Hi, we need our own six-axis laser cutting arm. Customers who trim pressed sheet-metal panels want one that hangs from the gantry over the fixture and carries a fibre laser head round the rim in one go. Panels run to 1.25 m by 200 mm, and they come off the press up to 15 mm high or low, so the nozzle has to find the sheet and follow it at 150 mm/s or better. We'd build 300 a year. I want parts and assembly under €22,000 each.

It needs 1.8 m from the swivel axis to the wrist centre, 10 kg at the wrist with the head included, and under 300 kg all up, because the gantry moves. Swivel ±150° at least. The three big joints should do 150°/s and the wrist joints 350°/s. Panel to panel it should repeat within ±0.1 mm. Nothing may drop when the stop circuit cuts the power. The operator must be able to shift the focus by ±5 mm by hand and change the cover glass without disturbing the optics. The shop is 5 to 40 °C, with metal dust and spatter.

The gantry has four M16 bolts on a 290 mm square and two 12 mm pins, 208 mm apart on a line 156 mm in front of the swivel axis. The cabinet gives 200 V three-phase servo power. The laser is 1.5 kW on a QBH fibre, with nitrogen at 15 bar and cooling water at 4 bar, and all of those hang down from the gantry. People also want 6 bar shop air partway out on the arm. We have the usual machine builder's shop for machining, sheet work, welding and paint, and suppliers for castings, forgings, mouldings, gears, heat treatment, printing and electronics.

# The design

**What hangs on each joint**

1. **Weights first.** I estimate 35 kg for the upper arm, 48 for the elbow, 20 for the forearm and 5 for the wrist, plus the 10 kg payload. At full stretch their centres lie 0.40, 0.91, 1.34, 1.83 and 2.06 m from the shoulder. That is 114 kg m × 9.81 = 1,120 N m. The same sum about the elbow gives 340 N m. At the wrist, 10 kg at 0.2 m is 20 N m.

2. **Links.** The shoulder stands 150 mm out from the swivel axis. The upper arm is 790 long and the forearm 1,040, offset by 250. Reach is 150 + 790 + √(250² + 1,040²) = 2,010 mm.

**Getting past the turret**

3. **A one-sided upper arm.** A fork would hold the elbow from both sides. But the elbow motor ends 150 mm to one side of the centre plane and the arm's hub 163 mm to the other, so a fork would be over 310 mm wide. A single beam beside the turret swings past it, from -100° to +160°.

4. **A hollow swivel.** A motor on the J1 axis would send the cables round the outside through 340°. Instead, a hollow cycloidal reducer carries the turret, and the motor stands 99 mm off the axis behind a 22:77 spur pair. Together they give 114:1. The cables run through a fixed tube of 49 mm bore. The reducer's bearings take 1,760 N m of tilt in work. The hanging weight makes about 1,290.

5. **No balancer.** A spring balancer would allow a smaller shoulder motor, but adds mass and parts. An 8 N m motor through 171:1 at 0.85 efficiency holds 1,160 N m against 1,120, so it can stay out if the estimated weights hold. J3's reducer is rated at 412 N m against 340. Both motors lie on their axes. J1 and J2 share one motor type, which serves the price.

**A wrist short enough for the load**

6. **Motors in the forearm.** A 400 W motor is 125 mm long, more than the whole 100 mm from J5 to the tool flange. So J5's and J6's motors lie in the forearm and drive through spur and hypoid gears. J4's sits on the elbow. J4 and J5 have 65.4:1: 1.27 N m × 65.4 × 0.55 = 45.7 N m against 20. J6 is rated at 20 N m, against 10 for the payload 0.1 m off its axis. All three motors are alike, again for price.

7. **Speed.** J2 at 175°/s turns its motor at 4,990 rpm, of 5,000 allowed. J4 and J5 at 400°/s need 4,360 of 6,000.

**Keeping the nozzle off the sheet**

8. **A slide at the head.** The arm could follow the sheet itself, but would have to swing up to about 140 kg m² at the shoulder for each ripple. A 40 mm slide moves only the head and its carriage. Its 4 mm screw gives 200 mm/s at 3,000 rpm. A small board beside the head senses the capacitance between nozzle and sheet.

9. **Optics.** The lenses are 75 and 125 mm. A knob with an eccentric pin moves the collimator by 2 mm each way, and so the focus by 2 × (125/75)² = 5.6 mm. The cover glass sits in a keyed drawer. At 15 bar the 4 mm glass over its 19 mm opening sees about 1.19 × 1.5 × 9.5²/4² = 10 MPa, and fused silica bears about 50.

**Iron near the gantry, aluminium further out**

10. **Materials.** The base is grey iron; the turret, upper arm and elbow casing are ductile iron. An aluminium upper arm would save about 22 kg, but at 0.4 m that relieves J2 by only 86 N m, and it would be less than half as stiff. Beyond the elbow casing the castings are A356, because each kilogram at mid-forearm costs J2 13 N m. The casing itself is iron for the sake of its web, which sees an estimated 57 MPa to and fro. A356 bears about 60, so the web would have to grow from 38 to 38 × √(57/30) = 52 mm for a factor of 2. But the shelf's screw heads leave it 3 mm on one side, and the J3 motor sits on the other. Ductile iron with its cast skin bears about 140, a factor of 2.5, for 8 kg and 70 N m at J2.

11. **Forearm.** A closed tube wouldn't let anyone at the motors' plugs, and an open trough is weak in twist. So the trough has a closed collar at its root and a screwed cover over the rest.

**Cables that twist**

12. One socket with 80 contacts feeds the arm. The wires go through J1, round the shoulder and elbow in two conduits, and through J4's 50 mm bore. At the ends of travel J1 twists them by 460° a metre and J4 by 650°. Jacketed motor cables don't bear that, so these are fine-stranded PTFE wires and thin encoder cables, lying loose in sleeves. A 6 mm air hose ends at the elbow. Slide and sensor have their own sockets, fed from the gantry with fibre, gas and water, so no cable inside the arm passes J5 or J6.

**Making, at 300 a year**

- Nine large pieces are sand cast and milled: base, turret, upper arm, elbow casing, J4 housing, forearm and its cover, wrist housing and wrist body. At this volume the price aim rules out dies. They have 1.5° of draft and a few millimetres of stock on the cut faces.
- Motor plates and the blocks of slide and head are milled from 6061 bar.
- Shafts, hubs, caps, lens cells, cone and nozzle are turned. Seal tracks are hardened and ground.
- Spur gears are hobbed. The small ones are case-hardened and ground; J1's centre gear is cut from tempered steel, so that it stays round.
- The connector plate, sheet covers, stays and the guard are laser cut, and folded where needed. Gasket and felt are also laser cut.
- Bought: motors with brakes and encoders, cycloidal reducers, lapped hypoid and bevel sets, bearings, seals, optics, ball screw, guide, connectors.

**Assembly and service**

1. Join turret, centre gear and J1 reducer, set them over the cable tube, and bolt up from inside the base. Fit the J1 motor.
2. Fit the J2 reducer, its motor and the upper arm.
3. Build the elbow with J3 and J4 on the bench and bolt it on. Bolt on the forearm from inside.
4. Build the wrist with both its motors and slide it into the forearm.
5. Fit slide and head, lay the harness, close the covers, hang the arm, fill it with oil and grease, and zero the axes at their marks.

The conduits are wearing parts. Stop buffers and J1's soft stop pin are changed after a crash. Four cells in the base keep the joint encoders' counts.

**Check against the brief**

- Reach 1.8 m: met, 2,010 mm.
- Payload 10 kg with head: met by the rated torques of J3 to J6, but not shown for J2. On estimated masses it has 40 N m or about 4% in hand, of which an estimated 2 kg of cables, 0.8 m out, take 16. The links must be weighed before release; if they're over, J2 needs a stronger motor.
- Under 300 kg: met on estimate, 265 kg; to be weighed.
- Swivel ±150°: met, ±170°.
- Big joints 150°/s: met, 175°/s at the slowest. J2 must be held to about 1,450 N m to spare J1's bearings, so lifting the stretched arm to that speed takes about 1.3 s.
- Wrist 350°/s: met, 400°/s at the slowest.
- Panel 1.25 m by 200 mm: met for axis travel. A 1.4 m by 220 mm rim needs 40° of J1 and ±25° of J4. Clearance to fixtures is to be tested.
- ±15 mm of sheet height at 150 mm/s: met for travel and speed, ±20 mm at 200 mm/s; how closely the nozzle follows is to be tested.
- Repeat within ±0.1 mm: to be tested. J1's 0.16 mm of gear play is worth 0.13 mm at full reach when the axis reverses. J6's bevel pair adds 0.09 mm; the reducers' and hypoid sets' share must be worked out before release.
- Nothing drops: every axis has a spring-applied brake, but its torque isn't specified yet. J2's must hold 1,136/171 = 6.6 N m; holding is to be tested.
- Focus ±5 mm: met, ±5.6 mm. Cover glass: met, by the drawer.
- Gas, water, air and 1.5 kW: within the fittings' ratings of 20, 20 and 10 bar and 1.5 kW; leaks are to be tested.
- Dust and 5 to 40 °C: to be tested. The wrist's oil, 40 K warmer, puts an estimated 0.22 bar on seals that bear 0.3, and J4's about 0.26.
- Gantry bolts and pins: met, with 18 mm holes on a 290 mm square and 12 H7 holes 208 mm apart, 156 mm in front.
- 200 V three-phase: met, all seven motors are 200 V types.
- €22,000: not costed; parts and assembly must be quoted first.

A weak spot I don't accept untested:

- If the elbow's web cracks, forearm and head fall. In ductile iron it has a factor of about 2.5 against fatigue, where about 2 is usual for a casting that holds a load overhead, but the 57 MPa are an estimate. Before any arm is delivered, the casing must pass a fatigue test.

Further weak spots:

- The thin encoder cables bear 690° a metre against J4's 650, only 6% more. They must pass a twist test, or J4's range must shrink.
- With the head on, J5 is limited to 90° at any J6 angle, or 104° with J6 at zero.
- J4 to J6 have no hard stops and rely on the controller. This stays open: all three need stops or safety-rated limits, J6 because it winds up the fibre and hoses.

design.py (build123d, millimetres) builds the pieces and their assembly, and ends with product, the parts list, where each made piece names the folder of its shop programs. Its other words: bodies: what moves as one, the first standing still; joins: how the copies of a body hold; joints: a tree, each at 0 in the pose drawn; stops: copies that meet at the end of a range; couples: gears, screws, belts and cables; order: each copy with the way it comes from, and how far; show: about six seconds of the product at work; stands: false if it is held, hung or bolted down; mounted: what a wall, door or bench holds; yearly: how many are made in a year; spec: the ratings, loads, sizes and flows of such a product; drives: what moves each axis; tools: tool points with their payload; unit: two parts of one bought reducer or screw; harnesses: wires and cables with their ends, holds and runs, cut to length. Part 1 of 6:

FILE: design.py
"""Six-axis fibre laser cutting arm, hung from the ceiling, with a height-following slide and a cutting head.

Each link has its own frame: x forward, y to the robot's left, z away from the mounting face.
Castings and plates are built in their link's frame, round pieces about their own z axis.
A place on a face is given by the two other coordinates in order: (y, z), (x, z) or (x, y).
"""
import math
from collections import namedtuple
from functools import cache
from itertools import count

from build123d import *


# ---------------------------------------------------------------- skeleton and pose
CEILING = 1485  # the mounting face over the lowest point of the elbow
SHOULDER = (150, 525)
UPPER_ARM, ELBOW_OFFSET, FOREARM, FLANGE = 790, 250, 1040, 100
POSE = {"J1": -120, "J2": 32, "J3": -16, "J4": 0, "J5": -16, "J6": -32}
# J5 has its whole range with a bare flange. With this head the controller limits it by J6's angle, before the slide motor meets the forearm
# or the head plate the wrist: 104 degrees each way are free with J6 at 0, and 90 at any angle.
# The controller counts J3 against the horizon, where J2's travel brings it to 460 degrees; here it is counted against the upper arm
RANGE = {"J1": (-170, 170), "J2": (-100, 160), "J3": (-200, 70), "J4": (-200, 200), "J5": (-140, 140), "J6": (-270, 270)}
STROKE = 40

# ---------------------------------------------------------------- house sizes
DRAFT, STOCK, LEAD_IN, DRILL_POINT = 1.5, 3, 0.5, 140
PLAY, WIDE_PLAY, COVER_PLAY = 0.04, 0.1, 0.2  # of a pilot in a bored seat, in a milled seat, and of a cover's spigot
TIGHT, SNUG = 0.02, 0.005  # of large and of small bearings; shoulders locate them
WARM_TIGHT, SLIP, NIP = 0.06, 0.01, 0.2  # of a ring that stays tight in aluminium 40 K warmer; of a ring that slides; by which a clamped ring stands out of its seat
GLUE_GAP = 0.05  # for retaining compound
RING_GROOVE = 3.2  # off a spigot's diameter, for an O-ring of 2
# The keyed hypoid rings must not rock when their axes reverse. J4's is pressed on warm; J6's is shimmed dry, then bedded with its key in retaining compound
J4_RING_TIGHT = 0.04
EDGE_BREAK = 0.35  # of the castings' cut edges; it isn't drawn
# Where two pins locate a piece, one is a diamond pin. Its play on two narrow lands takes up 0.06 each way in the holes' distance
DIAMOND_PLAY, DIAMOND_LAND, DIAMOND_WAIST = 0.025, 0.2, 0.8  # land and waist in diameters
DIAMOND_TIGHT = 0.02  # of its shank, ISO 286 p6 in a reamed hole
DIAMOND_SHANK = {(4, 12): 7, (5, 28): 7, (5, 32): 6, (6, 20): 10}  # the round length that is pressed in, by diameter and length
PITCH = {2.5: 0.45, 3: 0.5, 4: 0.7, 5: 0.8, 6: 1, 8: 1.25, 10: 1.5, 12: 1.75, 16: 2}
CLEAR = {2.5: 2.9, 3: 3.4, 4: 4.5, 5: 5.5, 6: 6.6, 8: 9, 10: 11, 12: 13.5, 16: 18}
SINK = {3: 6.5, 4: 8, 5: 10, 6: 11, 8: 15, 10: 18, 12: 20}
CAP_HEAD = {2.5: (4.5, 2), 3: (5.5, 2.5), 4: (7, 3), 5: (8.5, 4), 6: (10, 5), 8: (13, 6), 10: (16, 8), 12: (18, 10)}  # ISO 4762: head, key
BUTTON_HEAD = {3: (5.7, 2), 4: (7.6, 2.5), 5: (9.5, 3), 6: (10.5, 4), 8: (14, 5), 10: (17.5, 6)}  # ISO 7380: head, key
SUNK_HEAD = 2.24  # ISO 10642: head, in diameters
CENTRE = (0, 0)


def polar(radius, angle, about=CENTRE):
    return about[0] + radius * math.cos(math.radians(angle)), about[1] + radius * math.sin(math.radians(angle))


def ring(number, circle, first=0, about=CENTRE):
    return [polar(circle / 2, first + k * 360 / number, about) for k in range(number)]


def grid(wide, high, about=CENTRE):
    return [(about[0] + a * wide / 2, about[1] + b * high / 2) for a, b in ((-1, -1), (1, -1), (1, 1), (-1, 1))]


def span(u0, u1, v0, v1):
    return [(u0, v0), (u1, v0), (u1, v1), (u0, v1)]


def moved(points, to):
    return [(u + to[0], v + to[1]) for u, v in points]


def octagon(flats, about=CENTRE):
    return ring(8, flats / math.cos(math.radians(22.5)), 22.5, about)


def roomy(pilot):
    """The seat of a pilot; one too wide for the boring head is milled, and has more play."""
    return pilot + (WIDE_PLAY - PLAY) * (pilot > 100)


def mirrored(half):
    """An outline from its upper half."""
    return [*[(u, -v, *r) for u, v, *r in half], *half[::-1]]


# ---------------------------------------------------------------- bought drives
Servo = namedtuple("Servo", "size flange length cap cap_length pilot pilot_high circle screw shaft shoulder reach key end_screw")
MAIN_SERVO = Servo(130, 14, 155, 76, 24, 110, 5, 145, 8, 22, 17, 54, 6, 6)
ELBOW_SERVO = Servo(90, 10, 140, 70, 24, 80, 5, 100, 6, 16, 8, 46, 5, 5)
WRIST_SERVO = Servo(60, 8, 100, 52, 25, 50, 3, 70, 5, 14, 10, 30, 5, 5)
SLIDE_SERVO = WRIST_SERVO._replace(length=52, cap_length=30, shoulder=4, reach=22)
KEY_RISE = {3: 1.2, 5: 2, 6: 2.5}  # DIN 6885: a key's height above its shaft
POWER_SOCKET, SIGNAL_SOCKET = (23, 22), (17, 58)  # M23 and M17 round sockets: thread, distance from the end of the stator
SOCKET_RISE, PLUG_RISE, PLUG_REACH = 6, 28, 42
SMALL_SOCKETS, SMALL_SOCKET_RISE = (32, 10), 3  # M12 power and encoder sockets of the small motors, from the end of the stator
Reducer = namedtuple("Reducer", "outside spigot spigot_length flange nose output length circle bolts screw hub_bolts hub_screw")
J2_REDUCER = Reducer(221, 186, 29, 18, 10, 150, 38, 204, 16, 8, [p for p in ring(14, 104) if abs(p[1]) > 1], 10)
J3_REDUCER = Reducer(159, 124, 26, 16, 12, 104, 37, 142, 12, 6, ring(9, 78), 8)
HUB_PILOT = 4
J1_RATIO, J2_RATIO, J3_RATIO, ROLL_RATIO, BEND_RATIO, TWIST_RATIO, SCREW_LEAD = 32.54, 171, 141, 50, 50, 15, 4
PINION_BEARING, SHAFT_BEARING, SCREW_BEARING = (15, 35, 11), (12, 24, 6), (10, 26, 8)  # bore, outside, width
ROLL_BEARING, ROLL_SHOULDER = (90, 125, 18), 4
WRIST_BEARING = (80, 96, 8)  # its thin rings would pass a tight fit on to the rollers: they sit line to line, on h5 and in H7, and are clamped at their faces
TUBE_SEAL, ROLL_SEAL, WRIST_SEAL, LINER_SEAL, PINION_SEAL = (55, 72, 8), (85, 100, 7), (85, 95, 4), (55, 63, 5), (12, 22, 5)
# Shims are picked at assembly. They set each gear to its marked mounting distance, and close each crossed roller bearing's seat.
PINION_SHIM, ROLL_SHIM, CROSS_SHIM, RING_SHIM, NOSE_SHIM = (29, 34.8, 1), (115, 124.8, 0.5), (15.1, 19, 0.5), (80.1, 86, 0.5), (91, 95.8, 0.5)
ROLL_SPRING = (90.5, 98.5, 6)  # as fitted; it keeps 3.5 kN on the J4 bearings as the housing warms
PORT_PLUG = (8, 8, 14, 4)  # sealing plug of a grease or oil port: thread, length, head, head's height

# ---------------------------------------------------------------- base
BASE_SQUARE, BASE_HIGH, BASE_WALL, BASE_DECK = 343, 248, 17, 24
BASE_CONE = (324, 272)
FOOT, FOOT_HIGH, ANCHORS = 86, 22, grid(290, 290)  # four M16 anchors
BASE_LOCATORS = ring(2, 208, 90, (156, 0))  # two 12 H7 holes for the gantry's pins
BAY_FACE, BAY_WIDE, BAY_HIGH = -172, 246, 214
BAY_WINDOW = span(-86, 86, 24, 188)
WINDOW_BEVEL = 1.5  # cast round the window, so that facing leaves no square edge to hands and wires
PANEL, PANEL_THICK = span(-100, 100, 12, 202), 5
PANEL_SCREWS = grid(186, 174, (0, 107))
BATTERY_AT, BATTERY_LID, BATTERY_BOX, BATTERY_FLANGE, LID_THICK = (46, 60), (80, 70), (62, 62, 48), 8, 3
BATTERY_SCREWS, LID_SCREWS = grid(71, 56), ring(2, 71)
CELL, CELLS = (26.2, 50), grid(28, 28)  # IEC R14 cells
SOCKET_AT, SOCKET_BODY, SOCKET_FLANGE = (30, 126), (92, 44, 30), (114, 46, 5)
SOCKET_SCREWS, SOCKET_WINDOW = grid(103, 32), (82, 35)  # heavy-duty connector, size 16B
# The socket's frame has four slots for crimp modules, and at each end an earth contact that mates first
Module = namedtuple("Module", "slots at pins pin amps")  # at: its middle, in slots
MODULE, FRAME_Z, FRAME_EARTHS = (14.65, 34.2, (-8, 18)), (4, 16), ring(2, 70)
MODULES = {"Main module": Module(1, -1.5, (2, 4), 2.5, 16), "Power module": Module(2, 0, (6, 6), 1.6, 10), "Signal module": Module(1, 1.5, (4, 9), 1, 4)}
AIR_INLET, EARTH_STUD, EARTH_WASHER = (-70, 122), (-60, 168), (5.3, 12, 3)
GANTRY_EARTH = (66, 182)  # on the outside, for the strap to the gantry
BASE_EARTH = (-80, 42)  # on a bare spot face under the deck
BULKHEAD, UNION_HOLE = (12, 1, 20), 12.5  # air unions: thread, pitch, length
BASE_STAY_AT, BASE_STAY_SCREWS = (-10, 36), ring(2, 16)

# ---------------------------------------------------------------- J1 inside
RING_D, RING_Z = 222, (251, 320)
J1_BORE, J1_CARRIER_D, J1_BODY_D, J1_SPIGOT, J1_SPIGOT_HIGH = 60, 150, 176, 186, 6
J1_CARRIER_BOLTS, J1_CASE_BOLTS, J1_CASE_SEAT = ring(9, 118), ring(8, 203, 22.5), 296
J1_MODULE, J1_TEETH, J1_GEAR_Z, J1_GEAR_WIDE, J1_GEAR_BORE = 2, (22, 77), 341, 16, 66
J1_GEAR_BOLTS = ring(6, 79)
J1_MOTOR_ANGLE = 135
J1_MOTOR_AT = polar(J1_MODULE * sum(J1_TEETH) / 2, J1_MOTOR_ANGLE)
TUBE_BORE, TUBE_FLANGE, TUBE_Z = 49, (68, 4), (240, 394)
GEAR_ROOF, TUBE_RING_Z = 367, 252
J1_PORTS, J2_PORTS, J3_PORTS = [(-60, -30), (35, -68)], ring(2, 156, 0, SHOULDER), ring(2, 108)  # grease in and out

# ---------------------------------------------------------------- turret
TABLE_TOP = 395
TABLE_PLAN = [(-164, -14), (-120, -16, 4), (-118, -92), (88, -92), (92, -40, 4), (140, -34), (142, 0, 0), (138, 115), (-70, 168), (-163, 88), (-166, 0, 0)]
DRUM_D, DRUM_Y = 240, (-32, 20)
TURRET_WEB = [(48, 335), (150, 335), (256, 470), (200, 540), (42, 540)]
TURRET_GUSSET = [(10, [(50, 340), (150, 342), (241, 456), (50, 456)]), (112, [(70, 345), (132, 345), (134, 402), (70, 402)])]
GUSSET_HOLLOW, GUSSET_FLOOR = span(84, 124, 350, 392), 40
CONDUIT_SEAT, CONDUIT_SEAT_AT, CONDUIT_TILT = -116, (-58, 366), 45
STAY_THICK, STAY_FOOT, STAY_HIGH, STAY_SCREWS = 3, 42, 76, 14  # cable stay: sheet, finger to screws, finger, screw spacing
J1_STAY_OFF, TIE_OFF = 19, 12  # of the finger from J1, and of the bundle from the finger
# Hard stops lie about a degree beyond the controller's limits, and hold each drive's peak torque. In a crash at speed the J1 pin bends over
# and the buffers are crushed; they are then changed
J1_STOP_R, J1_STOP_ANGLE = 135, -15
YIELD_PIN, YIELD_PIN_AT, YIELD_PIN_GROOVE = (24, 112, 60), polar(J1_STOP_R, J1_STOP_ANGLE), (21, 10)  # diameter, length, depth in the base; root and height of its groove
STOP_FOOT, STOP_LUG, STOP_SCREWS, STOP_SEAT = (38, 88, 18), (19, 26), ring(2, 60, 90, (J1_STOP_R, 0)), RING_Z[1] - 6
J2_BUFFER, BUFFER_PLATE, BUFFER_SCREWS, J2_BUFFER_Y, LUG_END = (60, 44, 26), 6, ring(2, 22, 90), -106, -130
J2_BUFFER_SEATS = [(-20, TABLE_TOP, 0), (103.5, 346, 58)]  # x, z and tilt of the rear and the front one
BUFFER_LUGS = [span(-58, 18, 354, TABLE_TOP + 7), [(52, 314), (131, 314), (90, 380), (52, 380)]]
J3_BUFFER, J3_POST_AT, POST_SPIGOT, POST_FOOT, POST_NECK = (24, 48, 32), polar(126, 25), (30, 20), (56, 4), (32, 50)  # bore, outside, length; diameters and lengths
EYEBOLT, DRUM_EYE_AT, TABLE_EYE_AT = 12, (SHOULDER[0], 5), (-88, -46)  # threads for two lifting eyes

# ---------------------------------------------------------------- upper arm
SHOULDER_HUB, SHOULDER_HUB_Y, SHOULDER_COVER = 224, (-100, -66), 130
ELBOW_HUB, ELBOW_HUB_Y, ELBOW_COVER, ELBOW_WELL = 160, (-163, -95), 120, (98, 42)
HUB_NOTCHES, HUB_NOTCH = (0, 90, 180), 20  # angles and depth of the notches round the elbow cover
COVER_THICK = 3
SHOULDER_COVER_SCREWS, ELBOW_COVER_SCREWS = ring(2, 96), ring(4, 109, 45)
ARM_ROWS = [(0, 109, -96, -68), (110, 86, -129, -68), (218, 62, -162, -88), (690, 62, -162, -90), (790, 78, -140, -98)]  # z, half width, y, y
ARM_ROOM = [(150, 60, -130, -86), (222, 53, -153, -97), (670, 53, -153, -99)]
ARM_SPINE, ARM_SPINE_WIDE = [(-90, 68), (-163, 72), (-163, 125), (-156, 232), (-100, 232)], 100
CORE_HOLES, CORE_HOLE, CORE_PLUG, CORE_PLUG_Y = (270, 410, 550), 44, (48, 7, 1.2), -97
ARM_FACE, ARM_CLAMPS, ARM_CLEATS = -160, (96, 710), (212, 606)
ARM_EARTH = (20, 310)  # on a bare spot face under the cable cover
CONDUIT_BORE, CONDUIT_D = 32, 43
Clamp = namedtuple("Clamp", "bore wide high thick screws screw")
CONDUIT_CLAMP, CLEAT, ELBOW_CLAMP, FOREARM_CLAMP = Clamp(CONDUIT_D, 68, 56, 22, 57, 5), Clamp(14, 69, 57, 24, 50, 5), Clamp(14, 48, 34, 16, 37, 4), Clamp(8, 40, 28, 16, 30, 4)
CLAMP_TILTS, CLAMP_CENTRE, CLAMP_FOOT = {"Shoulder clamp": 20, "Arm clamp": 50}, 36, 20  # the conduits leave the upper arm leaning outward
CHANNEL_Z, CHANNEL_THICK, CHANNEL_LEG = (124, 682), 1.5, 54
CLEAT_SIDE_SCREW, CLEAT_TOP_SCREW = 18, -20

# ---------------------------------------------------------------- elbow
ELBOW_DRUM, ELBOW_DRUM_Y, ELBOW_PARTING, ELBOW_WEB_FACE = 168, (-62, -14), -35, -50
ELBOW_PAD = -75  # the drum is cast as far out as the shelf, so that the casting lies flat
ELBOW_WEB = [(-10, 60), (50, -58), (110, -30), (215, 66), (255, 81), (255, 140), (125, 140)]
SHELF_FILLET, SHELF_EDGE, DRUM_FILLET = 12, 7, 8  # J1 twists the web to and fro, so it is blended into shelf and drum
SHELF_TOP, SHELF_SEAT, SHELF_PLAN = 120, 104, [(116, -75), (289, -75), (290, -35, 0), (288, 45), (207, 47, 4), (205, 102), (132, 102), (115, -35, 0)]
SHELF_BOLTS, SHELF_DOWELS = [(145, -63), (192, -63), (277, -63), (275, 32), (222, 32)], [(150, -30), (272, -8)]
GUARD_X, GUARD_Y, GUARD_THICK = 203, 133, 3
GUARD_SIDE_SCREWS, GUARD_TOP_SCREWS = [(92, -14), (116, 8)], [(72, 114), (82, 114)]
AIR_OUTLET = (113, 50)
J4_AXIS, J4_X = (0, ELBOW_OFFSET), (130, 292)
BARREL_ROWS = [(127, 178), (262, 170), (295, 164)]  # x, across flats
J4_CAP, J4_CAP_PILOT, J4_CAP_SCREWS = (162, 10), 140, ring(8, 151, 22.5)
J4_BORE, J4_RING, J4_KEY, FOREARM_PILOT, FOREARM_BOLTS = 50, (112, 136, 12), (6, 22), 81, ring(8, 68, 22.5)
J4_HOLLOW = (74, 216)  # the shaft's lightly loaded rear half is bored out: diameter and end
J4_PINION_AT, J4_PINION_SEAT, J4_PINION_TIP = (167.5, 35), 176, 201
TUNNEL_AT, TUNNEL, TUNNEL_FACE, GLAND_SCREWS, GLAND_LONG = (248, 170), 25, -50, ring(2, 59), 34
# The J4 bath is laid out for the hanging arm. With the forearm raised 30 degrees it is filled at the side, to the middle of the glass: 0.49 l under 0.13 l of air.
# In the cut the mesh then lies 10 under oil. It is drained at the crown, which faces the floor. The pinion's bearings lie above the oil, and are sealed and greased for life
SIGHT_GLASS_AT, SIGHT_FACE, FILLER_AT, J4_DRAIN_AT = (244, 227), 83, (267, 223), (215, 0)
SIGHT_THREAD = (16, 1.5, 10)  # M16 x 1.5 of stock oil sight glasses: thread, pitch, length
ELBOW_CLAMP_AT, ELBOW_CLAMP_FACE = (160, 146), 98
ELBOW_PACK_SCREWS = ring(2, 36, 90, (250, 0))  # spare threads for a holder of the dress pack

# ---------------------------------------------------------------- spur stages of J4, J5 and J6
SPUR_MODULE, SPUR_TEETH, SPUR_BORE, SPUR_HUB, SPUR_KEY = 1, (26, 34), 10, 16, 3
SPUR_CENTRES = SPUR_MODULE * sum(SPUR_TEETH) / 2
PINION_SPAN, WHEEL_SPAN, GEAR_ROOM, MOTOR_WALL = (-2, 7, 19), (23, 18, 8), 26, 12  # depths in the gear room: hub's end, teeth from, teeth to
HYPOID_HEAD, HYPOID_PASSAGE, PINION_COLLAR = (15, 15), 29, (19, 2)
PINION_PAIR, PINION_NUT = 2 * PINION_BEARING[2], (1, 25, 5)  # two bearings back to back; lock nut KM 2: pitch, outside, width
SLEEVE_THREAD, SLEEVE_FACE, SLEEVE_PINS = (36, 1.5, 8), 23.5, ring(2, 29.4)  # thread (its crests are cropped by the bearings' bore), pitch, length; depth of its face in the gear room; holes for a pin spanner
END_WASHERS = {4: (4.3, 13, 2), 5: (5.3, 20, 2), 6: (6.4, 30, 2)}
SHAFT_KEY, SHAFT_KEY_IN = 10, 8  # length, and its middle from the shaft's end
J4_MOTOR_AT = polar(SPUR_CENTRES, 90, J4_PINION_AT)
J5_PINION_AT, J6_PINION_AT, SPUR_ANGLE = (90, -22), (90, 18), 160
J5_MOTOR_AT, DRIVE_SHAFT_AT = polar(SPUR_CENTRES, SPUR_ANGLE, J5_PINION_AT), polar(SPUR_CENTRES, SPUR_ANGLE, J6_PINION_AT)
J6_MOTOR_AT = polar(SPUR_CENTRES, -90, DRIVE_SHAFT_AT)
WRIST_PINION_SEAT, J5_PINION_TIP, J6_PINION_TIP = 976, 1004, 1031

# ---------------------------------------------------------------- forearm
FOREARM_X, ROOT_D, ROOT_SEAT, TUBE_END_D, TUBE_END_X = (304, 778), 128, 320, 139, 746
FOREARM_ROWS = [(316, 62, (26, 56), (61, 14)), (400, 67, (66, 61), (98, 42)), *[(x, 68, (74, 62), (104, 46)) for x in (450, 570, 764)]]  # x, rim, two creases
FOREARM_WALLS, FOREARM_ROOM = [(13, 12, 9), (19, 16, 8), (18, 13, 7), (8, 8, 6), (19, 7, 6)], (324, 746)  # rim, flank and crown for each row
# The tube is closed all round from the root to COLLAR_END, where it has reached most of its full depth; the trough's rims run into that collar with a milled radius
COLLAR_END, COLLAR_BLEND, ROOT_FILLET = 380, 32, 4
FOREARM_MOUTH = span(27, 97, -45, 54)
HOOD_ROWS = [(FOREARM_ROWS[0][0], 62, (-27, 56), (-60, 22)), (400, 67, (-30, 61), (-64, 26)), (450, 68, (-30, 62), (-64, 27)), (745, 68, (-30, 62), (-64, 27))]
HOOD_WALL, HOOD_SEAM, HOOD_SEAT, HOOD_SCREWS = 4, -2, -12, mirrored([(x, 60) for x in range(426, 706, 93)])
FOREARM_CLAMP_AT, FOREARM_CLAMP_FACE, GROMMET = (433, 0), 16, (24, 32, 38)  # grommet: hollow, seat, lip
WRIST_FACE = FOREARM_X[1] + MOTOR_WALL
WRIST_FLANGE, WRIST_FLANGE_SEAT = span(24, 116, -66, 66), 802
WRIST_BOLTS, WRIST_DOWELS, PLATE_SCREWS = mirrored([(35, 57), (105, 56)]), [(50, -53), (90, 56)], [(70, -53), (60, 54)]
BRIDGE_X, BRIDGE_BAR, BRIDGE_SPIGOT, BRIDGE_SCREWS = (638, FOREARM_X[1]), (42, 19), 3, ring(2, 32, 0, DRIVE_SHAFT_AT)
CASE_FACE, CASE_OUTLINE, CASE_DOWELS = 600, [(31, -33, 5), (93, -33, 5), (93, 52, 28), (31, 52, 28)], [(46, -28), (78, -28)]

# ---------------------------------------------------------------- wrist
J5_AXIS = (FOREARM, 0)
WRIST_ROWS = [(29, 934, 44), (59, 952, 63), (62, FOREARM, 64), (72, FOREARM + 1, 65), (84, FOREARM, 64), (115, FOREARM - 2, 37)]  # y, front end, half height
WRIST_PARTING, WRIST_DISC, WRIST_Y, RING_CHAMBER = 72, 142, (60, 116), 116
OIL_COVER_AT, OIL_COVER, OIL_COVER_FACE, OIL_ROOM = (872, 0), (118, 76, 11), 31, (92, 50)
OIL_COVER_SCREWS, OIL_COVER_STEP = grid(104, 62, OIL_COVER_AT), (838, 2)  # the cover's rear end is set down: to where, and by how much
J5_BEARING_Y, J5_BOLTS, RETAINER, RETAINER_SCREWS = 66, ring(6, 70, 30), (92, 114, 3), ring(6, 104, 30)
J5_RING, J6_RING, RING_FACE, RING_WEB = (84, 108), (40, 60), 82.5, 4
RING_BACK, RING_FILLET, GEAR_SHIM = 87, 2, (60, 86, 0.3)  # the J5 ring's seat, the fillet under its rim, and the shim of its mounting distance
CROSS_SEAT, CROSS_HUB, CROSS_SHAFT_END, CROSS_KEY, CROSS_KEY_Y = 14, 25, 96, (5, 16), 87
HUB_NOSE, HUB_Y, HUB_OIL_WAYS = 44, (46.5, 77.5), ring(2, 52)
# One bath oils the wrist: a slanting way joins the oil room to the ring chamber, and two through the hub join that to the bevel pair.
# With the hanging forearm level it is filled at the cap, with the port in the flank open for air, until oil runs out of the level port in the rim; the nose has a drain.
# That leaves 0.23 l of air over 0.59 l of oil, so a warming by 40 K puts 0.22 bar on the lip seals, which bear 0.3
OIL_FLOOR, OIL_WAY, OIL_WAY_AT, OIL_WAY_SLOPE = 66, (7.5, 74), (984, 82, -2), 18.5
RIM_PORT_SEAT, RIM_PORT_AT, RIM_PORT_RISE, FLANK_PORT_AT, NOSE_PORT_AT = 70, (94, 0), 15, (OIL_COVER_AT[0], 46), (-38, 0)  # the level port lies 15 degrees above the J5 axis
WRIST_FLANK, FLANK_X, FLANK_END, CAP_PORT_SEAT, CAP_PORT_AT = 44, (836, 930), 56, 20, polar(46, 115)
WRIST_CAP, WRIST_CAP_SCREWS = (86, 30), ring(8, 129, 22.5)  # crown diameter, height
NOSE_D, NOSE_X, CHEEK_D, CHEEK_Y, CHEEK_BORE = 114, (12, 84), 84, (26, 58), 60
NOSE_SCREWS, NOSE_SCREW_SEAT, NOSE_END = [polar(52.5, a) for a in (65, 145, 215, 295)], 67, 93
BEVEL_MODULE, BEVEL_TEETH, BEVEL_WIDE = 1.5, (36, 54), 7
BEVEL_GLAND = (61.2, 1.4)  # the recess in the bevel wheel for an O-ring 57 x 2, which keeps the oil from the tool flange's screw holes
J6_BEARING_X, J6_BOLTS = 72, ring(6, 72)
REGISTER, TOOL_BOLTS, TOOL_DOWEL = (62, 5), ring(8, 56, 22.5), [polar(28, 90)]  # hollow wrist flange: bore 50, register 62, 8 x M4 on 56

# ---------------------------------------------------------------- slide and head (x out of the flange, z along the beam)
HEAD_PLATE, HEAD_PLATE_X = span(-50, 50, -76, 104), (-4, 8)
RISER, RISER_X, RISER_HOLLOW = span(-40, 40, -76, 100), 26, span(-33, 33, -51, 57)
RISER_GROOVES, SLIDE_SEAM, GROOVE_DEEP = (14, 20), 60, 2  # V grooves along the riser's flanks, and across those of the slide
SLIDE_RECESS, SLIDE_RECESS_DEEP = span(56, 82, -90, -24), 4
SLIDE_BOLTS, SLIDE_DOWELS = [(y, z) for y in (-14, 14) for z in (-70, 76)], [(-10, -58), (-10, 64)]  # the dowels' ends are the rail's datum
SLIDE_WIDE, SLIDE_Z, SLIDE_FRONT, SLIDE_FLOOR, SLIDE_ROOM = 60, (-105, 100), 94, 32, (41, 94)
RAIL, RAIL_Z, RAIL_SCREWS, GUIDE_BLOCK = (15, 10), (-70, 70), [(0, z) for z in range(-60, 61, 40)], (32, 16, 42)  # miniature rail MGN15 with C blocks
GUIDES, BLOCK_SCREWS = ring(2, 46, 90), grid(25, 20)
CARRIAGE, CARRIAGE_SCREWS, CARRIAGE_DOWELS = (38, 90), grid(26, 46), ring(2, 72, 90)
SLIDE_WINDOW, SLIDE_COVER_THICK, SLIDE_COVER_SCREWS, WIPER = (CARRIAGE[0] + 2, CARRIAGE[1] + STROKE + 4), 2, grid(51, 168, (0, -2)), (5, 1.5)  # the felt's width and thickness
SCREW_AT, NUT_D, NUT_SCREWS = (66, 0), 20, ring(2, 27)
KEEPER, KEEPER_SCREWS, SCREW_END = (21, 3), ring(2, 35), 8
SCREW_SHIM, KEEPER_NIP = (22, 25.8, 0.5), 0.05  # the shim under the screw's bearings is picked so that they stand this far out of their seat, and the keeper clamps them
STOP_PIN = (8, 55)  # across the slide, held in both walls
SLIDE_BUFFER, SLIDE_BUFFER_AT, SLIDE_BUFFER_CORNER, SLIDE_BUFFER_SEAT = (9, 34, 4), (88, 0), 3.5, 1  # a pad in a pocket at each end of the carriage meets the pin
SLIDE_BUFFER_Z = CARRIAGE[1] / 2 - SLIDE_BUFFER_SEAT
STOP_PINS = [(SLIDE_BUFFER_AT[0], way * (SLIDE_BUFFER_Z + SLIDE_BUFFER[2] + (STROKE + STOP_PIN[0]) / 2)) for way in (-1, 1)]
MOUNT_TOP, MOUNT_SCREWS, MOUNT_DOWELS = -160, grid(22, 50, SCREW_AT), ring(2, 50, 90, SCREW_AT)
KEY_HOLE, KEY_HOLE_AT = 20, (0, -138.5)  # it reaches the coupling's screws
CARRIAGE_PLATE, CARRIAGE_PLATE_X = span(-52, 66, -108, 92), (97, 105)
HEAD_PACK_SCREWS = ring(2, 30, 90, (-41, -80))  # spare threads for the strain relief of fibre and hoses
BEAM_AT, HEAD_SQUARE, HEAD_Z, GAS_BLOCK_END = (145, 0), 50, (-30, 58), 88
SADDLE, HEAD_BOLTS, HEAD_DOWELS = span(-25, 25, -40, 52), [(y, z) for y in (-20, 20) for z in (-18, 36)], [(-12, -6), (12, 45)]
HEAD_CORNERS, GAS_DOWELS, BARREL_SCREWS, CONE_SCREWS = grid(24, 39, BEAM_AT), ring(2, 40, 90, BEAM_AT), ring(4, 43, 45), ring(2, 42, 25) + ring(2, 42, -25)
BARREL_TOP, FIBRE_SOCKET, FIBRE_THREAD = -58, (38, 30), (30, 1, 8)  # QBH receptacle
# The fibre ends 14 above the socket's shoulder. With the knob in the middle the focus lies 1.1 beyond the nozzle, the cover glass's 1.2 counted in.
# The knob's eccentric pin runs in a groove of the collimator's cell and moves it 2 each way, and so the focus 5.6; a screw locks the knob.
# The cell is guided over twice the pin's distance from the beam, on a film of optical grease, and a light wave spring takes up the play.
# The focus lens moves 0.5 each way to centre the beam in the fitted nozzle: first by the front set screw against a spring plunger, with the side screws slack;
# then across, pushed either way by the two side screws, which lock it between them.
LENS, LENS_Z, FOCAL_LENGTHS, LENS_BORE, LENS_FLOAT = (28, 4), (-1.5, 25), (75, 125), 33, 0.5  # LENS_Z: their flat faces
LENS_CELL, LENS_THREAD, LENS_RING, CELL_SPRING = (25, 8.5, 14), (28.5, 0.5, 5), (25.5, 3), (28.8, 31.8)  # the cell's aperture, depth and length
LONG_CELL, CELL_GROOVE = (22, LENS_CELL[1], 30), (25.4, 3.1)  # the same of the collimator's cell; its groove's root and width
KNOB, KNOB_SHANK, KNOB_GROOVE, ECCENTRIC, SMALL_DOWEL = (20, 10), (12, 8), (10, 4), 2, (3, 8)  # the groove's root, and its depth in the head
CENTRING_Z, PLUNGER = 27.5, (4, 9.5)
WATER_Z, WATER_X, GAS_Z = 45, 165, 77
DRAWER, DRAWER_X, DRAWER_GRIP, DRAWER_SCREW, WINDOW = (30, 10), (129, 190), (176, 42), (165, 63), (25.4, 4)
DRAWER_KEY_AT, DRAWER_REBATE, WINDOW_SEAL = (166, -13.3), (-11.5, 1.5), (19.5, 25.7, 3.2)  # the seal's bore, outside and fitted height
CONE_END, CONE_THREAD, CERAMIC_HIGH, NOZZLE_TIP, NOZZLE_BORE = 128, (20, 1, 6), 10, 147, 1.5
CONE_BORE, PROBE, PROBE_OFF, COAX_Z, COAX_SEAT = 9, 2.5, 6.9, 108, 12.5  # a guarded contact runs inside the cone from the ceramic ring to the coax socket
# Two M23 sockets in housings of their own: six poles for the slide's motor and brake, of which the earth mates first, and 17 for encoder and sensor
HEAD_SOCKET, HEAD_SOCKET_AT, HEAD_SOCKET_SCREWS, HEAD_SOCKET_SEAT, HEAD_GLAND = (30, 40, 24), (61, 22), grid(20, 30)[::2], 17, (16, 14)
HEAD_SOCKETS = dict(zip(("Head socket", "Head power socket"), ring(2, 34, 0, HEAD_SOCKET_AT)))
SIGNAL_PINS, POWER_PINS = [(at, 1, 10) for at in ring(11, 14) + ring(6, 7)], [(CENTRE, 2, 12), *[(at, 2, 10) for at in ring(5, 13, 90)]]
SENSOR_CABLE, COAX_CABLE = 4.1, 1.8
SENSOR_CLAMP, SENSOR_CLAMP_AT = Clamp(4, 20, 16, 10, 12, 3), (55, -102)
SLIDE_CLAMP, SLIDE_CLAMP_AT = Clamp(11, 36, 24, 12, 26, 4), (HEAD_SOCKET_AT[0], -84)
COAX_CLAMP, COAX_CLAMP_AT = SENSOR_CLAMP._replace(bore=COAX_CABLE), (40, 61)
SENSOR_AT, SENSOR_BOX, SENSOR_BOARD = (47, -10), (34, 94, 22), (24, 50, 1.6)
# Each lead enters the box through a slit grommet, which the box squeezes in a slot of its end wall; the rim is bedded on flange sealant
BOX_END, ENTRY_SLOT, ENTRY_HIGH, ENTRY_LIP, SQUEEZE = 10, (8, 13), 8, 2, 0.4
BOX_ENTRIES = moved([(way * 7, -way * (SENSOR_BOX[1] - BOX_END) / 2) for way in (1, -1)], SENSOR_AT)
SENSOR_SCREWS, BOARD_SCREWS, BOARD_HOLE, BOARD_SPACER = [(2 * SENSOR_AT[0] - y, z) for y, z in BOX_ENTRIES], [(-7.5, -20), (7.5, 20)], 3.2, (3.2, 6, 4)

# Holes by which the castings are screwed down for milling; they stay open as drains
DRAIN, DECK_DRAINS, FOOT_DRAINS = CLEAR[6], ring(4, 190, 45), grid(204, 318)
TABLE_DRAINS, ARM_DRAINS = [(-88, -80), (30, 128), (-152, 10)], [(0, z) for z in CORE_HOLES]
WEB_DRAINS, TROUGH_DRAINS = [(70, 76), (190, 80)], [(470, 0), (720, 0)]

# ---------------------------------------------------------------- frames of the links
BASE = Pos(0, 0, CEILING) * Rot(0, 0, 90) * Rot(180, 0, 0)
TURRET = BASE * Rot(0, 0, POSE["J1"])
UPPER = TURRET * Pos(SHOULDER[0], 0, SHOULDER[1]) * Rot(0, POSE["J2"], 0)
ELBOW = UPPER * Pos(0, 0, UPPER_ARM) * Rot(0, POSE["J3"], 0)
FORE = ELBOW * Pos(0, 0, ELBOW_OFFSET) * Rot(POSE["J4"], 0, 0)
WRIST = FORE * Pos(FOREARM, 0, 0) * Rot(0, POSE["J5"], 0)
TOOL = WRIST * Pos(FLANGE, 0, 0) * Rot(POSE["J6"], 0, 0)

# ---------------------------------------------------------------- sketches and features
Facing = namedtuple("Facing", "side level")
Seat = namedtuple("Seat", "side level d depth at fit open ground", defaults=(CENTRE, False, 0, False))  # round recess; a fit is H7 with a lead-in; open: the hole that is there before
Pocket = namedtuple("Pocket", "side level corners radius depth")
Step = namedtuple("Step", "side level out wall depth")  # right across a block: all that lies beyond the wall, toward the side named out
Break = namedtuple("Break", "side level rough hole", defaults=(0, 16))  # the square edges round the faces at this level, round the cast ones up to rough above it, and round their holes larger than hole
Spigot = namedtuple("Spigot", "side level d outer depth at")
Undercut = namedtuple("Undercut", "side level d wide bore")  # a back face, cut through a bore
Ramp = namedtuple("Ramp", "side level start end depth")  # the straight track of a 60 degree chamfer mill
Blend = namedtuple("Blend", "side level x radius half hollow")  # a radius along z between a face and the end wall at x, behind it; it is traced with a ball mill
Holes = namedtuple("Holes", "side level points d depth kind frame pitch", defaults=("drill", Location(), None))  # drill, flat, ream, tap, sink, or fine: a thread in a bore that is there
Round = namedtuple("Round", "outer inner edge grooves", defaults=((), LEAD_IN, ()))  # (diameter, z) rows; grooves: (root, from, to)
Sheet = namedtuple("Sheet", "thick corners radius holes bends windows", defaults=((), ()))  # in the flat; holes: (x, y, d); bends: x of each square fold
Block = namedtuple("Block", "axis start end corners radius cuts")  # a prism milled from bar
BEND_K = 0.38


def spot(side, level, at=CENTRE):
    point = list(at[:2])
    point.insert("xyz".index(side[1]), level)
    return Vector(*point)


def sign(side):
    return 1 if side[0] == "+" else -1


def plane(side, level=0, at=CENTRE):
    return Plane(spot(side, level, at), (0, 1, 0) if side[1] == "x" else (1, 0, 0), spot(side, sign(side)))


def on(side, level, at=CENTRE, turn=0):
    """The place of a piece whose z axis stands out of that side."""
    return plane(side, level, at).location * Rot(0, 0, turn)


def rounded(corners, radius):
    """Start, middle, end and centre of the arc at each corner; a corner may name its own radius."""
    arcs = []
    for before, (u, v, *own), after in zip([corners[-1], *corners], corners, [*corners[1:], corners[0]]):
        p, r = Vector(u, v), own[0] if own else radius
        a, b = (Vector(*before[:2]) - p).normalized(), (Vector(*after[:2]) - p).normalized()
        if r == 0:
            arcs.append([(u, v)] * 4)
            continue
        half, inward = math.acos(a.dot(b)) / 2, (a + b).normalized()
        centre = p + inward * (r / math.sin(half))
        arcs.append([(q.X, q.Y) for q in (p + a * (r / math.tan(half)), centre - inward * r, p + b * (r / math.tan(half)), centre)])
    return arcs


def sketch(side, level, corners, radius=0):
    """A polygon with round corners that faces that side."""
    arcs, edges = [[spot(side, level, q) for q in arc] for arc in rounded(corners, radius)], []
    for (start, middle, end, _), following in zip(arcs, [*arcs[1:], arcs[0]]):
        if (end - start).length > 1e-6:
            edges.append(Edge.make_three_point_arc(start, middle, end))
        if (following[0] - end).length > 1e-6:
            edges.append(Edge.make_line(end, following[0]))
    face = Face(Wire(edges))
    return face if face.normal_at().dot(spot(side, sign(side))) > 0 else -face


def prism(axis, start, end, corners, radius=0):
    return Solid.extrude(sketch("+" + axis, start, corners, radius), spot("+" + axis, end - start))


def rod(axis, start, end, d, at=CENTRE, end_d=None):
    base = plane(("+" if end > start else "-") + axis, start, at)
    return Solid.make_cone(d / 2, end_d / 2, abs(end - start), base) if end_d is not None else Solid.make_cylinder(d / 2, abs(end - start), base)


def lofted(axis, rows, radius):
    """A faceted body through (level, corners) rows."""
    return Solid.make_loft([sketch("+" + axis, level, corners, radius).outer_wire() for level, corners in rows], ruled=True)


def lean(height):
    return abs(height) * math.tan(math.radians(DRAFT))


def drafted(face, axis, parting, ends, edge):
    """The face drawn from the parting to each end with draft, its outer edges rounded."""
    halves = []
    for end in ends:
        way = spot("+" + axis, end - parting)
        half = Solid.extrude_taper(face if face.normal_at().dot(way) > 0 else -face, way, DRAFT)
        top = half.faces().sort_by(Axis((0, 0, 0), way))[-1]
        halves.append(half.fillet(edge, top.edges()) if edge else half)
    return halves[0].fuse(*halves[1:]) if halves[1:] else halves[0]


def slab(axis, parting, ends, corners, radius, edge=0):
    return drafted(sketch("+" + axis, parting, corners, radius), axis, parting, ends, edge)


def boss(axis, parting, ends, d, at=CENTRE, edge=0):
    return drafted(Face(Wire.make_circle(d / 2, plane("+" + axis, parting, at))), axis, parting, ends, edge)


def roof(axis, start, end, pull, parting=0, reach=180):
    """The room between two faces across an axis, both drafted from the parting of a mould that opens along pull."""
    rows = [(start, parting), (start + lean(reach), parting - reach), (end - lean(reach), parting - reach),
            (end, parting), (end - lean(reach), parting + reach), (start + lean(reach), parting + reach)]
    return prism(next(a for a in "xyz" if a not in axis + pull), -1200, 1200, rows if axis < pull else [row[::-1] for row in rows])


def spun(rows):
    """A body of revolution about z from a closed list of (diameter, z)."""
    points = [(d / 2, 0, z) for (d, z), before in zip(rows, [rows[-1], *rows]) if (d, z) != before]
    return Solid.revolve(Face(Wire.make_polygon(points)), 360, Axis.Z)


def steps(start, *lands):
    """(diameter, z) rows from lands (diameter, end) and cones (diameter, diameter, end)."""
    rows = []
    for *d, end in lands:
        rows += [row for row in ((d[0], start), (d[-1], end)) if row not in rows[-1:]]
        start = end
    return rows


def chamfered(rows, edge, outside):
    """The rows with a lead-in at both ends and at each square edge that stands out."""
    way, out = (1 if outside else -1), []
    ends = [(rows[0][0] - way * 99, rows[0][1]), *rows, (rows[-1][0] - way * 99, rows[-1][1])]
    for (d0, z0), (d, z), (d1, z1) in zip(ends, rows, ends[2:]):
        if edge and z0 == z and d1 == d and way * (d - d0) > 0:
            c = min(edge, abs(d - d0) / 4)
            out += [(d - way * 2 * c, z), (d, z + c)]
        elif edge and z1 == z and d0 == d and way * (d - d1) > 0:
            c = min(edge, abs(d - d1) / 4)
            out += [(d, z - c), (d - way * 2 * c, z)]
        else:
            out.append((d, z))
    return out


def turned(shape):
    inner = chamfered(shape.inner, shape.edge, False) if shape.inner else [(0, shape.outer[0][1]), (0, shape.outer[-1][1])]
    body = spun(chamfered(shape.outer, shape.edge, True) + inner[::-1])
    return body.cut(*[spun(span(root, 400, a, b)) for root, a, b in shape.grooves]) if shape.grooves else body


def hole_rows(cut):
    d, depth = cut.d, cut.depth
    point = 1 / math.tan(math.radians(DRILL_POINT / 2)) / 2
    if cut.kind == "tap":
        pitch = cut.pitch or PITCH[d]
        core, drilled = round(d - pitch + 0.01, 1), depth + 2 * pitch
        return [(0, 0), (d, 0), (d, -depth), (core, -depth), (core, -drilled), (0, -drilled - core * point)]
    if cut.kind == "ream":
        return [(0, 0), (d, 0), (d, -depth), (d - 0.2, -depth), (d - 0.2, -depth - 1), (0, -depth - 1 - (d - 0.2) * point)]
    if cut.kind == "sink":
        return [(0, 0), (d, 0), (0, -d / 2)]
    return [(0, 0), (d, 0), (d, -depth), (0, -depth - d * point * (cut.kind == "drill"))]


def cutters(cut):
    """The solids that a machined feature takes away."""
    axis, way = cut.side[1], sign(cut.side)
    if isinstance(cut, Facing):
        return [prism(axis, cut.level, cut.level + way * 100, grid(2600, 2600))]
    if isinstance(cut, Pocket):
        return [prism(axis, cut.level, cut.level - way * cut.depth, cut.corners, cut.radius)]
    if isinstance(cut, Step):
        return [prism(axis, cut.level, cut.level - way * cut.depth, grid(2600, 2600)) & cutters(Facing(cut.out, cut.wall))[0]]
    if isinstance(cut, Seat):
        lead = LEAD_IN * cut.fit
        return [on(cut.side, cut.level, cut.at) * spun([(0, 0), (cut.d + 2 * lead, 0), (cut.d, -lead), (cut.d, -cut.depth), (0, -cut.depth)])]
    if isinstance(cut, Spigot):
        return [on(cut.side, cut.level, cut.at) * spun(span(cut.d, cut.outer, -cut.depth, 0))]
    if isinstance(cut, Undercut):
        return [rod(axis, cut.level, cut.level - way * cut.wide, cut.d)]
    if isinstance(cut, Ramp):
        wide, ends = cut.depth * math.tan(math.radians(30)), [spot(cut.side, cut.level, at) for at in (cut.start, cut.end)]
        across = (ends[1] - ends[0]).cross(spot(cut.side, 1)).normalized() * wide
        vee = Face(Wire.make_polygon([ends[0] - across, ends[0] + across, ends[0] - spot(cut.side, way * cut.depth)]))
        return [Solid.extrude(vee, ends[1] - ends[0]).fuse(*[rod(axis, cut.level, cut.level - way * cut.depth, 2 * wide, at, 0) for at in (cut.start, cut.end)])]
    if isinstance(cut, Blend):
        x, y, r = cut.x, cut.level, cut.radius
        if cut.hollow:
            return [prism("z", -cut.half, cut.half, [(x, y, r), (x + r + 10, y), (x + r + 10, y + way * (r + 1)), (x, y + way * (r + 1))])]
        return [prism("z", -cut.half, cut.half, [(x, y, r), (x + r, y), (x + r, y + way), (x - 10, y + way), (x - 10, y - way * r), (x, y - way * r)])]
    return [cut.frame * on(cut.side, cut.level, at) * spun(hole_rows(cut)) for at in cut.points]


def machine(cuts):
    """Cuts the features, one after the other, from the part being built."""
    for cut in cuts:
        add(cutters(cut), mode=Mode.SUBTRACT, clean=False)


def milled(block):
    with BuildPart() as part:
        extrude(sketch("+" + block.axis, block.start, block.corners, block.radius), block.end - block.start)
        machine(block.cuts)
    return part.part


def sunk(side, level, points, size, seat, end):
    """Counterbores from level down to seat, and clearance holes on to end."""
    return [Holes(side, level, points, SINK[size], abs(level - seat), "flat"), Holes(side, seat, points, CLEAR[size], abs(seat - end) + 0.5)]


def zero_mark(side, level, at):
    """One of two dimples that line up across a joint at its zero; the encoder gives the rest within the motor's turn"""
    return Holes(side, level + sign(side), [at], 3, 2)


def tilted(frame, points):
    """(x, z) points of a frame that is turned about y."""
    return [(p.X, p.Z) for p in ((frame * Pos(u, 0, v)).position for u, v in points)]


def fold_width(thick):
    """The flat length of a square fold whose inner radius is the thickness."""
    return math.pi / 2 * thick * (1 + BEND_K)


def unfolded(thick, *legs):
    """For legs measured outside: where each fold lies in the flat, and where each leg's outer corner would lie."""
    loss = 4 * thick - fold_width(thick)
    starts = [sum(legs[:k]) - k * loss for k in range(len(legs))]
    return [start + loss / 2 for start in starts[1:]], starts

def folded(sheet):
    """Cut sheet with its underside on z = 0, folded up at each bend."""
    t, half = sheet.thick, fold_width(sheet.thick) / 2
    flat = prism("z", 0, t, sheet.corners, sheet.radius) if sheet.corners else rod("z", 0, t, 2 * sheet.radius)
    flat = flat.cut(*[rod("z", 0, t, d, (x, y)) for x, y, d in sheet.holes], *[prism("z", 0, t, w, 2) for w in sheet.windows])
    place, start, parts = Location(), -2000, []
    for x in sheet.bends:
        parts += (place * flat.intersect(prism("z", -1, t + 1, span(start, x - half, -2000, 2000))).solids()[0]).solids()
        root = flat.intersect(prism("z", -1, t + 1, span(x - half, x + half, -2000, 2000))).faces().sort_by(Axis.X)[0]
        parts.append(place * Solid.revolve(root, 90, Axis((x - half, 0, 2 * t), (0, -1, 0))))
        place, start = place * Pos(x - half, 0, 2 * t) * Rot(0, -90, 0) * Pos(-x - half, 0, -2 * t), x + half
    last = place * flat.intersect(prism("z", -1, t + 1, span(start, 2000, -2000, 2000))).solids()[0]
    return last.fuse(*parts, tol=1e-5) if parts else last


def bored(points, d):
    return [(*p, d) for p in points]


def flank(module, teeth, backlash):
    """(radius, half the tooth's angle) up an involute flank of 20 degrees."""
    pitch, pressure = module * teeth / 2, math.radians(20)
    base = pitch * math.cos(pressure)
    low, rows = max(base, pitch - 1.25 * module), []
    for k in range(5):
        r = low + (pitch + module - low) * k / 4
        a = math.acos(base / r)
        rows.append((r, math.degrees((math.pi * module / 2 - backlash) / 2 / pitch + math.tan(pressure) - pressure - math.tan(a) + a)))
    return rows


# Off each gear's teeth. J1's pair has 0.16, of which its three pilots can take or add 0.04: 0.2 minutes of arc at the axis. J6's bevel pair has 2 minutes.
BACKLASH, J1_BACKLASH, BEVEL_BACKLASH = 0.03, 0.08, 0.01


def gear_sketch(module, teeth, backlash):
    """A spur gear's outline, with a tooth on +x."""
    rows, root, edges = flank(module, teeth, backlash), module * (teeth / 2 - 1.25), []
    for k in range(teeth):
        mid, pitch = k * 360 / teeth, 360 / teeth
        up, down = [Vector(*polar(r, mid - a)) for r, a in rows], [Vector(*polar(r, mid + a)) for r, a in rows[::-1]]
        feet = [polar(root, mid + a) for a in (-rows[0][1], rows[0][1], pitch / 2, pitch - rows[0][1])]
        edges += [Edge.make_spline(up), Edge.make_three_point_arc(up[-1], polar(rows[-1][0] + 0.05, mid), down[0]), Edge.make_spline(down), Edge.make_three_point_arc(*feet[1:])]
        if rows[0][0] > root + 1e-6:
            edges += [Edge.make_line(feet[0], up[0]), Edge.make_line(down[-1], feet[1])]
    return Face(Wire(edges))


# ---------------------------------------------------------------- base
@cache
def base_core():
    """The room inside the base"""
    with BuildPart() as core:
        add(rod("z", -STOCK, BASE_HIGH - BASE_DECK, BASE_CONE[0] - 2 * BASE_WALL, end_d=BASE_CONE[1] - 2 * BASE_WALL + 6))
        add(prism("z", -STOCK, BAY_HIGH - BASE_WALL, span(BAY_FACE + 14, -40, BASE_WALL + 4 - BAY_WIDE / 2, BAY_WIDE / 2 - BASE_WALL - 4), 10))
        add(prism("x", BAY_FACE - 10, BAY_FACE + 20, BAY_WINDOW, 10) & base_skin())
        add(Solid.extrude_taper(sketch("-x", BAY_FACE + WINDOW_BEVEL, BAY_WINDOW, 10), (-10, 0, 0), -45) & base_skin())
        add(rod("z", BASE_HIGH - YIELD_PIN[2] - 30, BASE_HIGH, 40, YIELD_PIN_AT, 56), mode=Mode.SUBTRACT)
    return core.part


@cache
def base_skin():
    with BuildPart() as skin:
        add(rod("z", -STOCK, BASE_HIGH + STOCK, BASE_CONE[0], end_d=BASE_CONE[1]))
        fillet(skin.edges().sort_by(Axis.Z)[-1], 7)
        add(boss("z", -STOCK, [BASE_HIGH + STOCK], 64, YIELD_PIN_AT, 4))  # boss of the stop pin
        add(slab("z", -STOCK, [BAY_HIGH], span(BAY_FACE - 6, 0, -BAY_WIDE / 2 - 4, BAY_WIDE / 2 + 4), 16, 5))
        for at in grid(BASE_SQUARE - FOOT, BASE_SQUARE - FOOT):
            add(slab("z", -STOCK, [FOOT_HIGH], grid(FOOT, FOOT, at), 20, 4))
        add(slab("z", -STOCK, [FOOT_HIGH - 6], grid(BASE_SQUARE - 50, BASE_SQUARE - 50), 20, 3))
    return skin.part


DECK_SEAT, YIELD_PIN_Z = BASE_HIGH - BASE_DECK + 2, BASE_HIGH - YIELD_PIN[2]
PIN_SCREW_AT = (YIELD_PIN_AT[1], YIELD_PIN_Z + YIELD_PIN_GROOVE[1])
BASE_DRAINS = [Holes("+z", BASE_HIGH + STOCK, DECK_DRAINS, DRAIN, BASE_DECK + 4), Holes("+z", FOOT_HIGH, FOOT_DRAINS, DRAIN, FOOT_HIGH + 4)]
BASE_CUTS = [
    Facing("-z", 0), Holes("-z", DECK_SEAT - 4, J1_CARRIER_BOLTS + [BASE_EARTH], 24, 4, "flat"), Holes("-z", DECK_SEAT, [BASE_EARTH], 5, 9, "tap"),
    Facing("+z", BASE_HIGH), Seat("+z", BASE_HIGH, roomy(J1_CARRIER_D), HUB_PILOT, fit=True), Seat("+z", BASE_HIGH - HUB_PILOT, *TUBE_FLANGE, fit=True),
    Seat("+z", TUBE_Z[0], 54, 18), Holes("+z", BASE_HIGH - HUB_PILOT, J1_CARRIER_BOLTS, CLEAR[10], 20),
    Seat("+z", BASE_HIGH, YIELD_PIN[0], YIELD_PIN[2], YIELD_PIN_AT, True), zero_mark("+z", BASE_HIGH, (0, 120)),
    Holes("+z", FOOT_HIGH + 2, ANCHORS, 34, 4, "flat"), Holes("-z", 0, ANCHORS, CLEAR[16], FOOT_HIGH + 0.5), Holes("+z", FOOT_HIGH, BASE_LOCATORS, 14, 10, "flat"), Holes("-z", 0, BASE_LOCATORS, 12, 13, "ream"),
    Facing("-x", BAY_FACE),
]
BASE_EDGES = [Break("-z", 0, hole=6), Break("+z", BASE_HIGH), Break("+z", TUBE_Z[0]), Break("+z", FOOT_HIGH - 2, 2, 10)]
BASE_HOLES = [Holes("-x", BAY_FACE, PANEL_SCREWS, 5, 9, "tap"), Holes("+x", YIELD_PIN_AT[0] + 27, [PIN_SCREW_AT], 6, 18, "tap")]


def make_base():
    with BuildPart() as base:
        add(base_skin())
        add(base_core(), mode=Mode.SUBTRACT)
        machine(BASE_DRAINS + BASE_CUTS + BASE_HOLES)
    return base.part


CONNECTOR_PLATE = Sheet(PANEL_THICK, PANEL, 6, bored(PANEL_SCREWS, CLEAR[5]) + [(*AIR_INLET, UNION_HOLE)], (),
                        [grid(BATTERY_BOX[0] + 1, BATTERY_BOX[1] + 1, BATTERY_AT), grid(*SOCKET_WINDOW, SOCKET_AT)])
CONNECTOR_PLATE_CUTS = [Holes("+z", PANEL_THICK, moved(SOCKET_SCREWS, SOCKET_AT) + moved(BASE_STAY_SCREWS, BASE_STAY_AT), 4, PANEL_THICK + 2, "tap"),
                        Holes("+z", PANEL_THICK, [EARTH_STUD, GANTRY_EARTH], 5, PANEL_THICK + 2, "tap"), Holes("+z", PANEL_THICK, moved(BATTERY_SCREWS, BATTERY_AT), CLEAR[3], PANEL_THICK + 0.5)]


def make_connector_plate():
    with BuildPart() as plate:
        add(folded(CONNECTOR_PLATE))
        machine(CONNECTOR_PLATE_CUTS)
    return plate.part


BASE_STAY_LEGS = (24, 112)
BASE_STAY_FOLDS, BASE_STAY_STARTS = unfolded(STAY_THICK, *BASE_STAY_LEGS)
BASE_STAY = Sheet(STAY_THICK, span(0, BASE_STAY_STARTS[1] + BASE_STAY_LEGS[1], -17, 17), 3, [(7, y, CLEAR[4]) for y, _ in BASE_STAY_SCREWS], BASE_STAY_FOLDS)


def make_base_stay():
    """Holds the harness between the socket and J1"""
    with BuildPart() as stay:
        add(folded(BASE_STAY))
    return stay.part


STAY_EDGE = 6
STAY_FOLDS, STAY_STARTS = unfolded(STAY_THICK, STAY_FOOT + STAY_EDGE, STAY_HIGH)
CABLE_STAY = Sheet(STAY_THICK, span(0, STAY_STARTS[1] + STAY_HIGH, -12, 12), 3, bored(ring(2, STAY_SCREWS, 90, (STAY_EDGE, 0)), CLEAR[4]), STAY_FOLDS)


def make_cable_stay():
    """The finger to which the harness is tied where it leaves J1"""
    with BuildPart() as stay:
        add(folded(CABLE_STAY))
    return stay.part


TUBE_LONG, TUBE_GROOVE = TUBE_Z[1] - TUBE_Z[0], TUBE_RING_Z - TUBE_Z[0]
CABLE_TUBE = Round(steps(0, (TUBE_FLANGE[0] - COVER_PLAY, TUBE_FLANGE[1]), (J1_BORE - WIDE_PLAY, TUBE_GROOVE + 6), (TUBE_SEAL[0], TUBE_LONG)), steps(0, (TUBE_BORE, TUBE_LONG)), 1,
                   [(J1_BORE - RING_GROOVE, TUBE_GROOVE - 1.5, TUBE_GROOVE + 1.5)])


def make_cable_tube():
    with BuildPart() as tube:
        add(turned(CABLE_TUBE))
    return tube.part


YIELD_PIN_SHAPE = Round(steps(0, (YIELD_PIN[0] - PLAY, YIELD_PIN[1])), edge=1, grooves=[(YIELD_PIN_GROOVE[0], YIELD_PIN_GROOVE[1] - 3.2, YIELD_PIN_GROOVE[1] + 3.2)])
STOP_TIP = RING_Z[1] - STOP_FOOT[2] - STOP_LUG[1]
STOP_BLOCK = Block("z", STOP_TIP, RING_Z[1], grid(*STOP_FOOT[:2], (J1_STOP_R, 0)), 4, [
    *[Step("-z", STOP_TIP, out, sign(out) * STOP_LUG[0] / 2, STOP_LUG[1]) for out in ("-y", "+y")],
    Holes("+z", RING_Z[1], STOP_SCREWS, CLEAR[12], 8), Holes("-z", STOP_TIP + STOP_LUG[1], STOP_SCREWS, SINK[12], STOP_SEAT - STOP_TIP - STOP_LUG[1], "flat")])
POST_END = POST_NECK[1] + J3_BUFFER[2]
STOP_POST = Round(steps(-POST_SPIGOT[1], (POST_SPIGOT[0] - PLAY, 0), POST_FOOT, (POST_FOOT[0], *POST_NECK), (J3_BUFFER[0], POST_END)))
STOP_POST_ENDS = [Holes("-z", -POST_SPIGOT[1], [CENTRE], 12, 28, "tap"), Holes("+z", POST_END, [CENTRE], 6, 16, "tap")]


def make_yield_pin():
    """Of soft steel, so that it takes a crash of J1 by bending"""
    with BuildPart() as pin:
        add(turned(YIELD_PIN_SHAPE))
    return pin.part


def make_stop_block():
    return milled(STOP_BLOCK)


def make_stop_post():
    with BuildPart() as post:
        add(turned(STOP_POST))
        machine(STOP_POST_ENDS)
    return post.part


# ---------------------------------------------------------------- spur gears
# The centre gear is cut from tempered steel and not quenched, so it stays round; its flanks see 550 MPa at J1's peak torque, and bear 700.
Gear = namedtuple("Gear", "module teeth bore hub start end key backlash", defaults=(BACKLASH,))  # the hub runs from z = 0 to the start of the teeth
J1_PINION = Gear(J1_MODULE, J1_TEETH[0], MAIN_SERVO.shaft, 36, 19, 38, MAIN_SERVO.key, J1_BACKLASH)
CENTRE_GEAR = Gear(J1_MODULE, J1_TEETH[1], J1_GEAR_BORE, 0, 0, J1_GEAR_WIDE, 0, J1_BACKLASH)
DRIVE_PINION = Gear(SPUR_MODULE, SPUR_TEETH[0], SPUR_BORE, SPUR_HUB, PINION_SPAN[1] - PINION_SPAN[0], PINION_SPAN[2] - PINION_SPAN[0], SPUR_KEY)
SPUR_PINION = DRIVE_PINION._replace(bore=WRIST_SERVO.shaft, hub=23, key=WRIST_SERVO.key)
SPUR_WHEEL = Gear(SPUR_MODULE, SPUR_TEETH[1], SPUR_BORE, SPUR_HUB, WHEEL_SPAN[0] - WHEEL_SPAN[1], WHEEL_SPAN[0] - WHEEL_SPAN[2], SPUR_KEY)
CENTRE_GEAR_CUTS = [Holes("+z", J1_GEAR_WIDE, J1_GEAR_BOLTS, CLEAR[5], J1_GEAR_WIDE + 0.5)]


def gear_blank(gear, bore_stock=0):
    hub = [(gear.hub, gear.start)] if gear.hub else []
    return Round(steps(0, *hub, (gear.module * (gear.teeth + 2), gear.end)), steps(0, (gear.bore - 2 * bore_stock, gear.end)), 0.3)


def keyway_top(bore, key):
    return bore / 2 + KEY_RISE[key] + 0.2
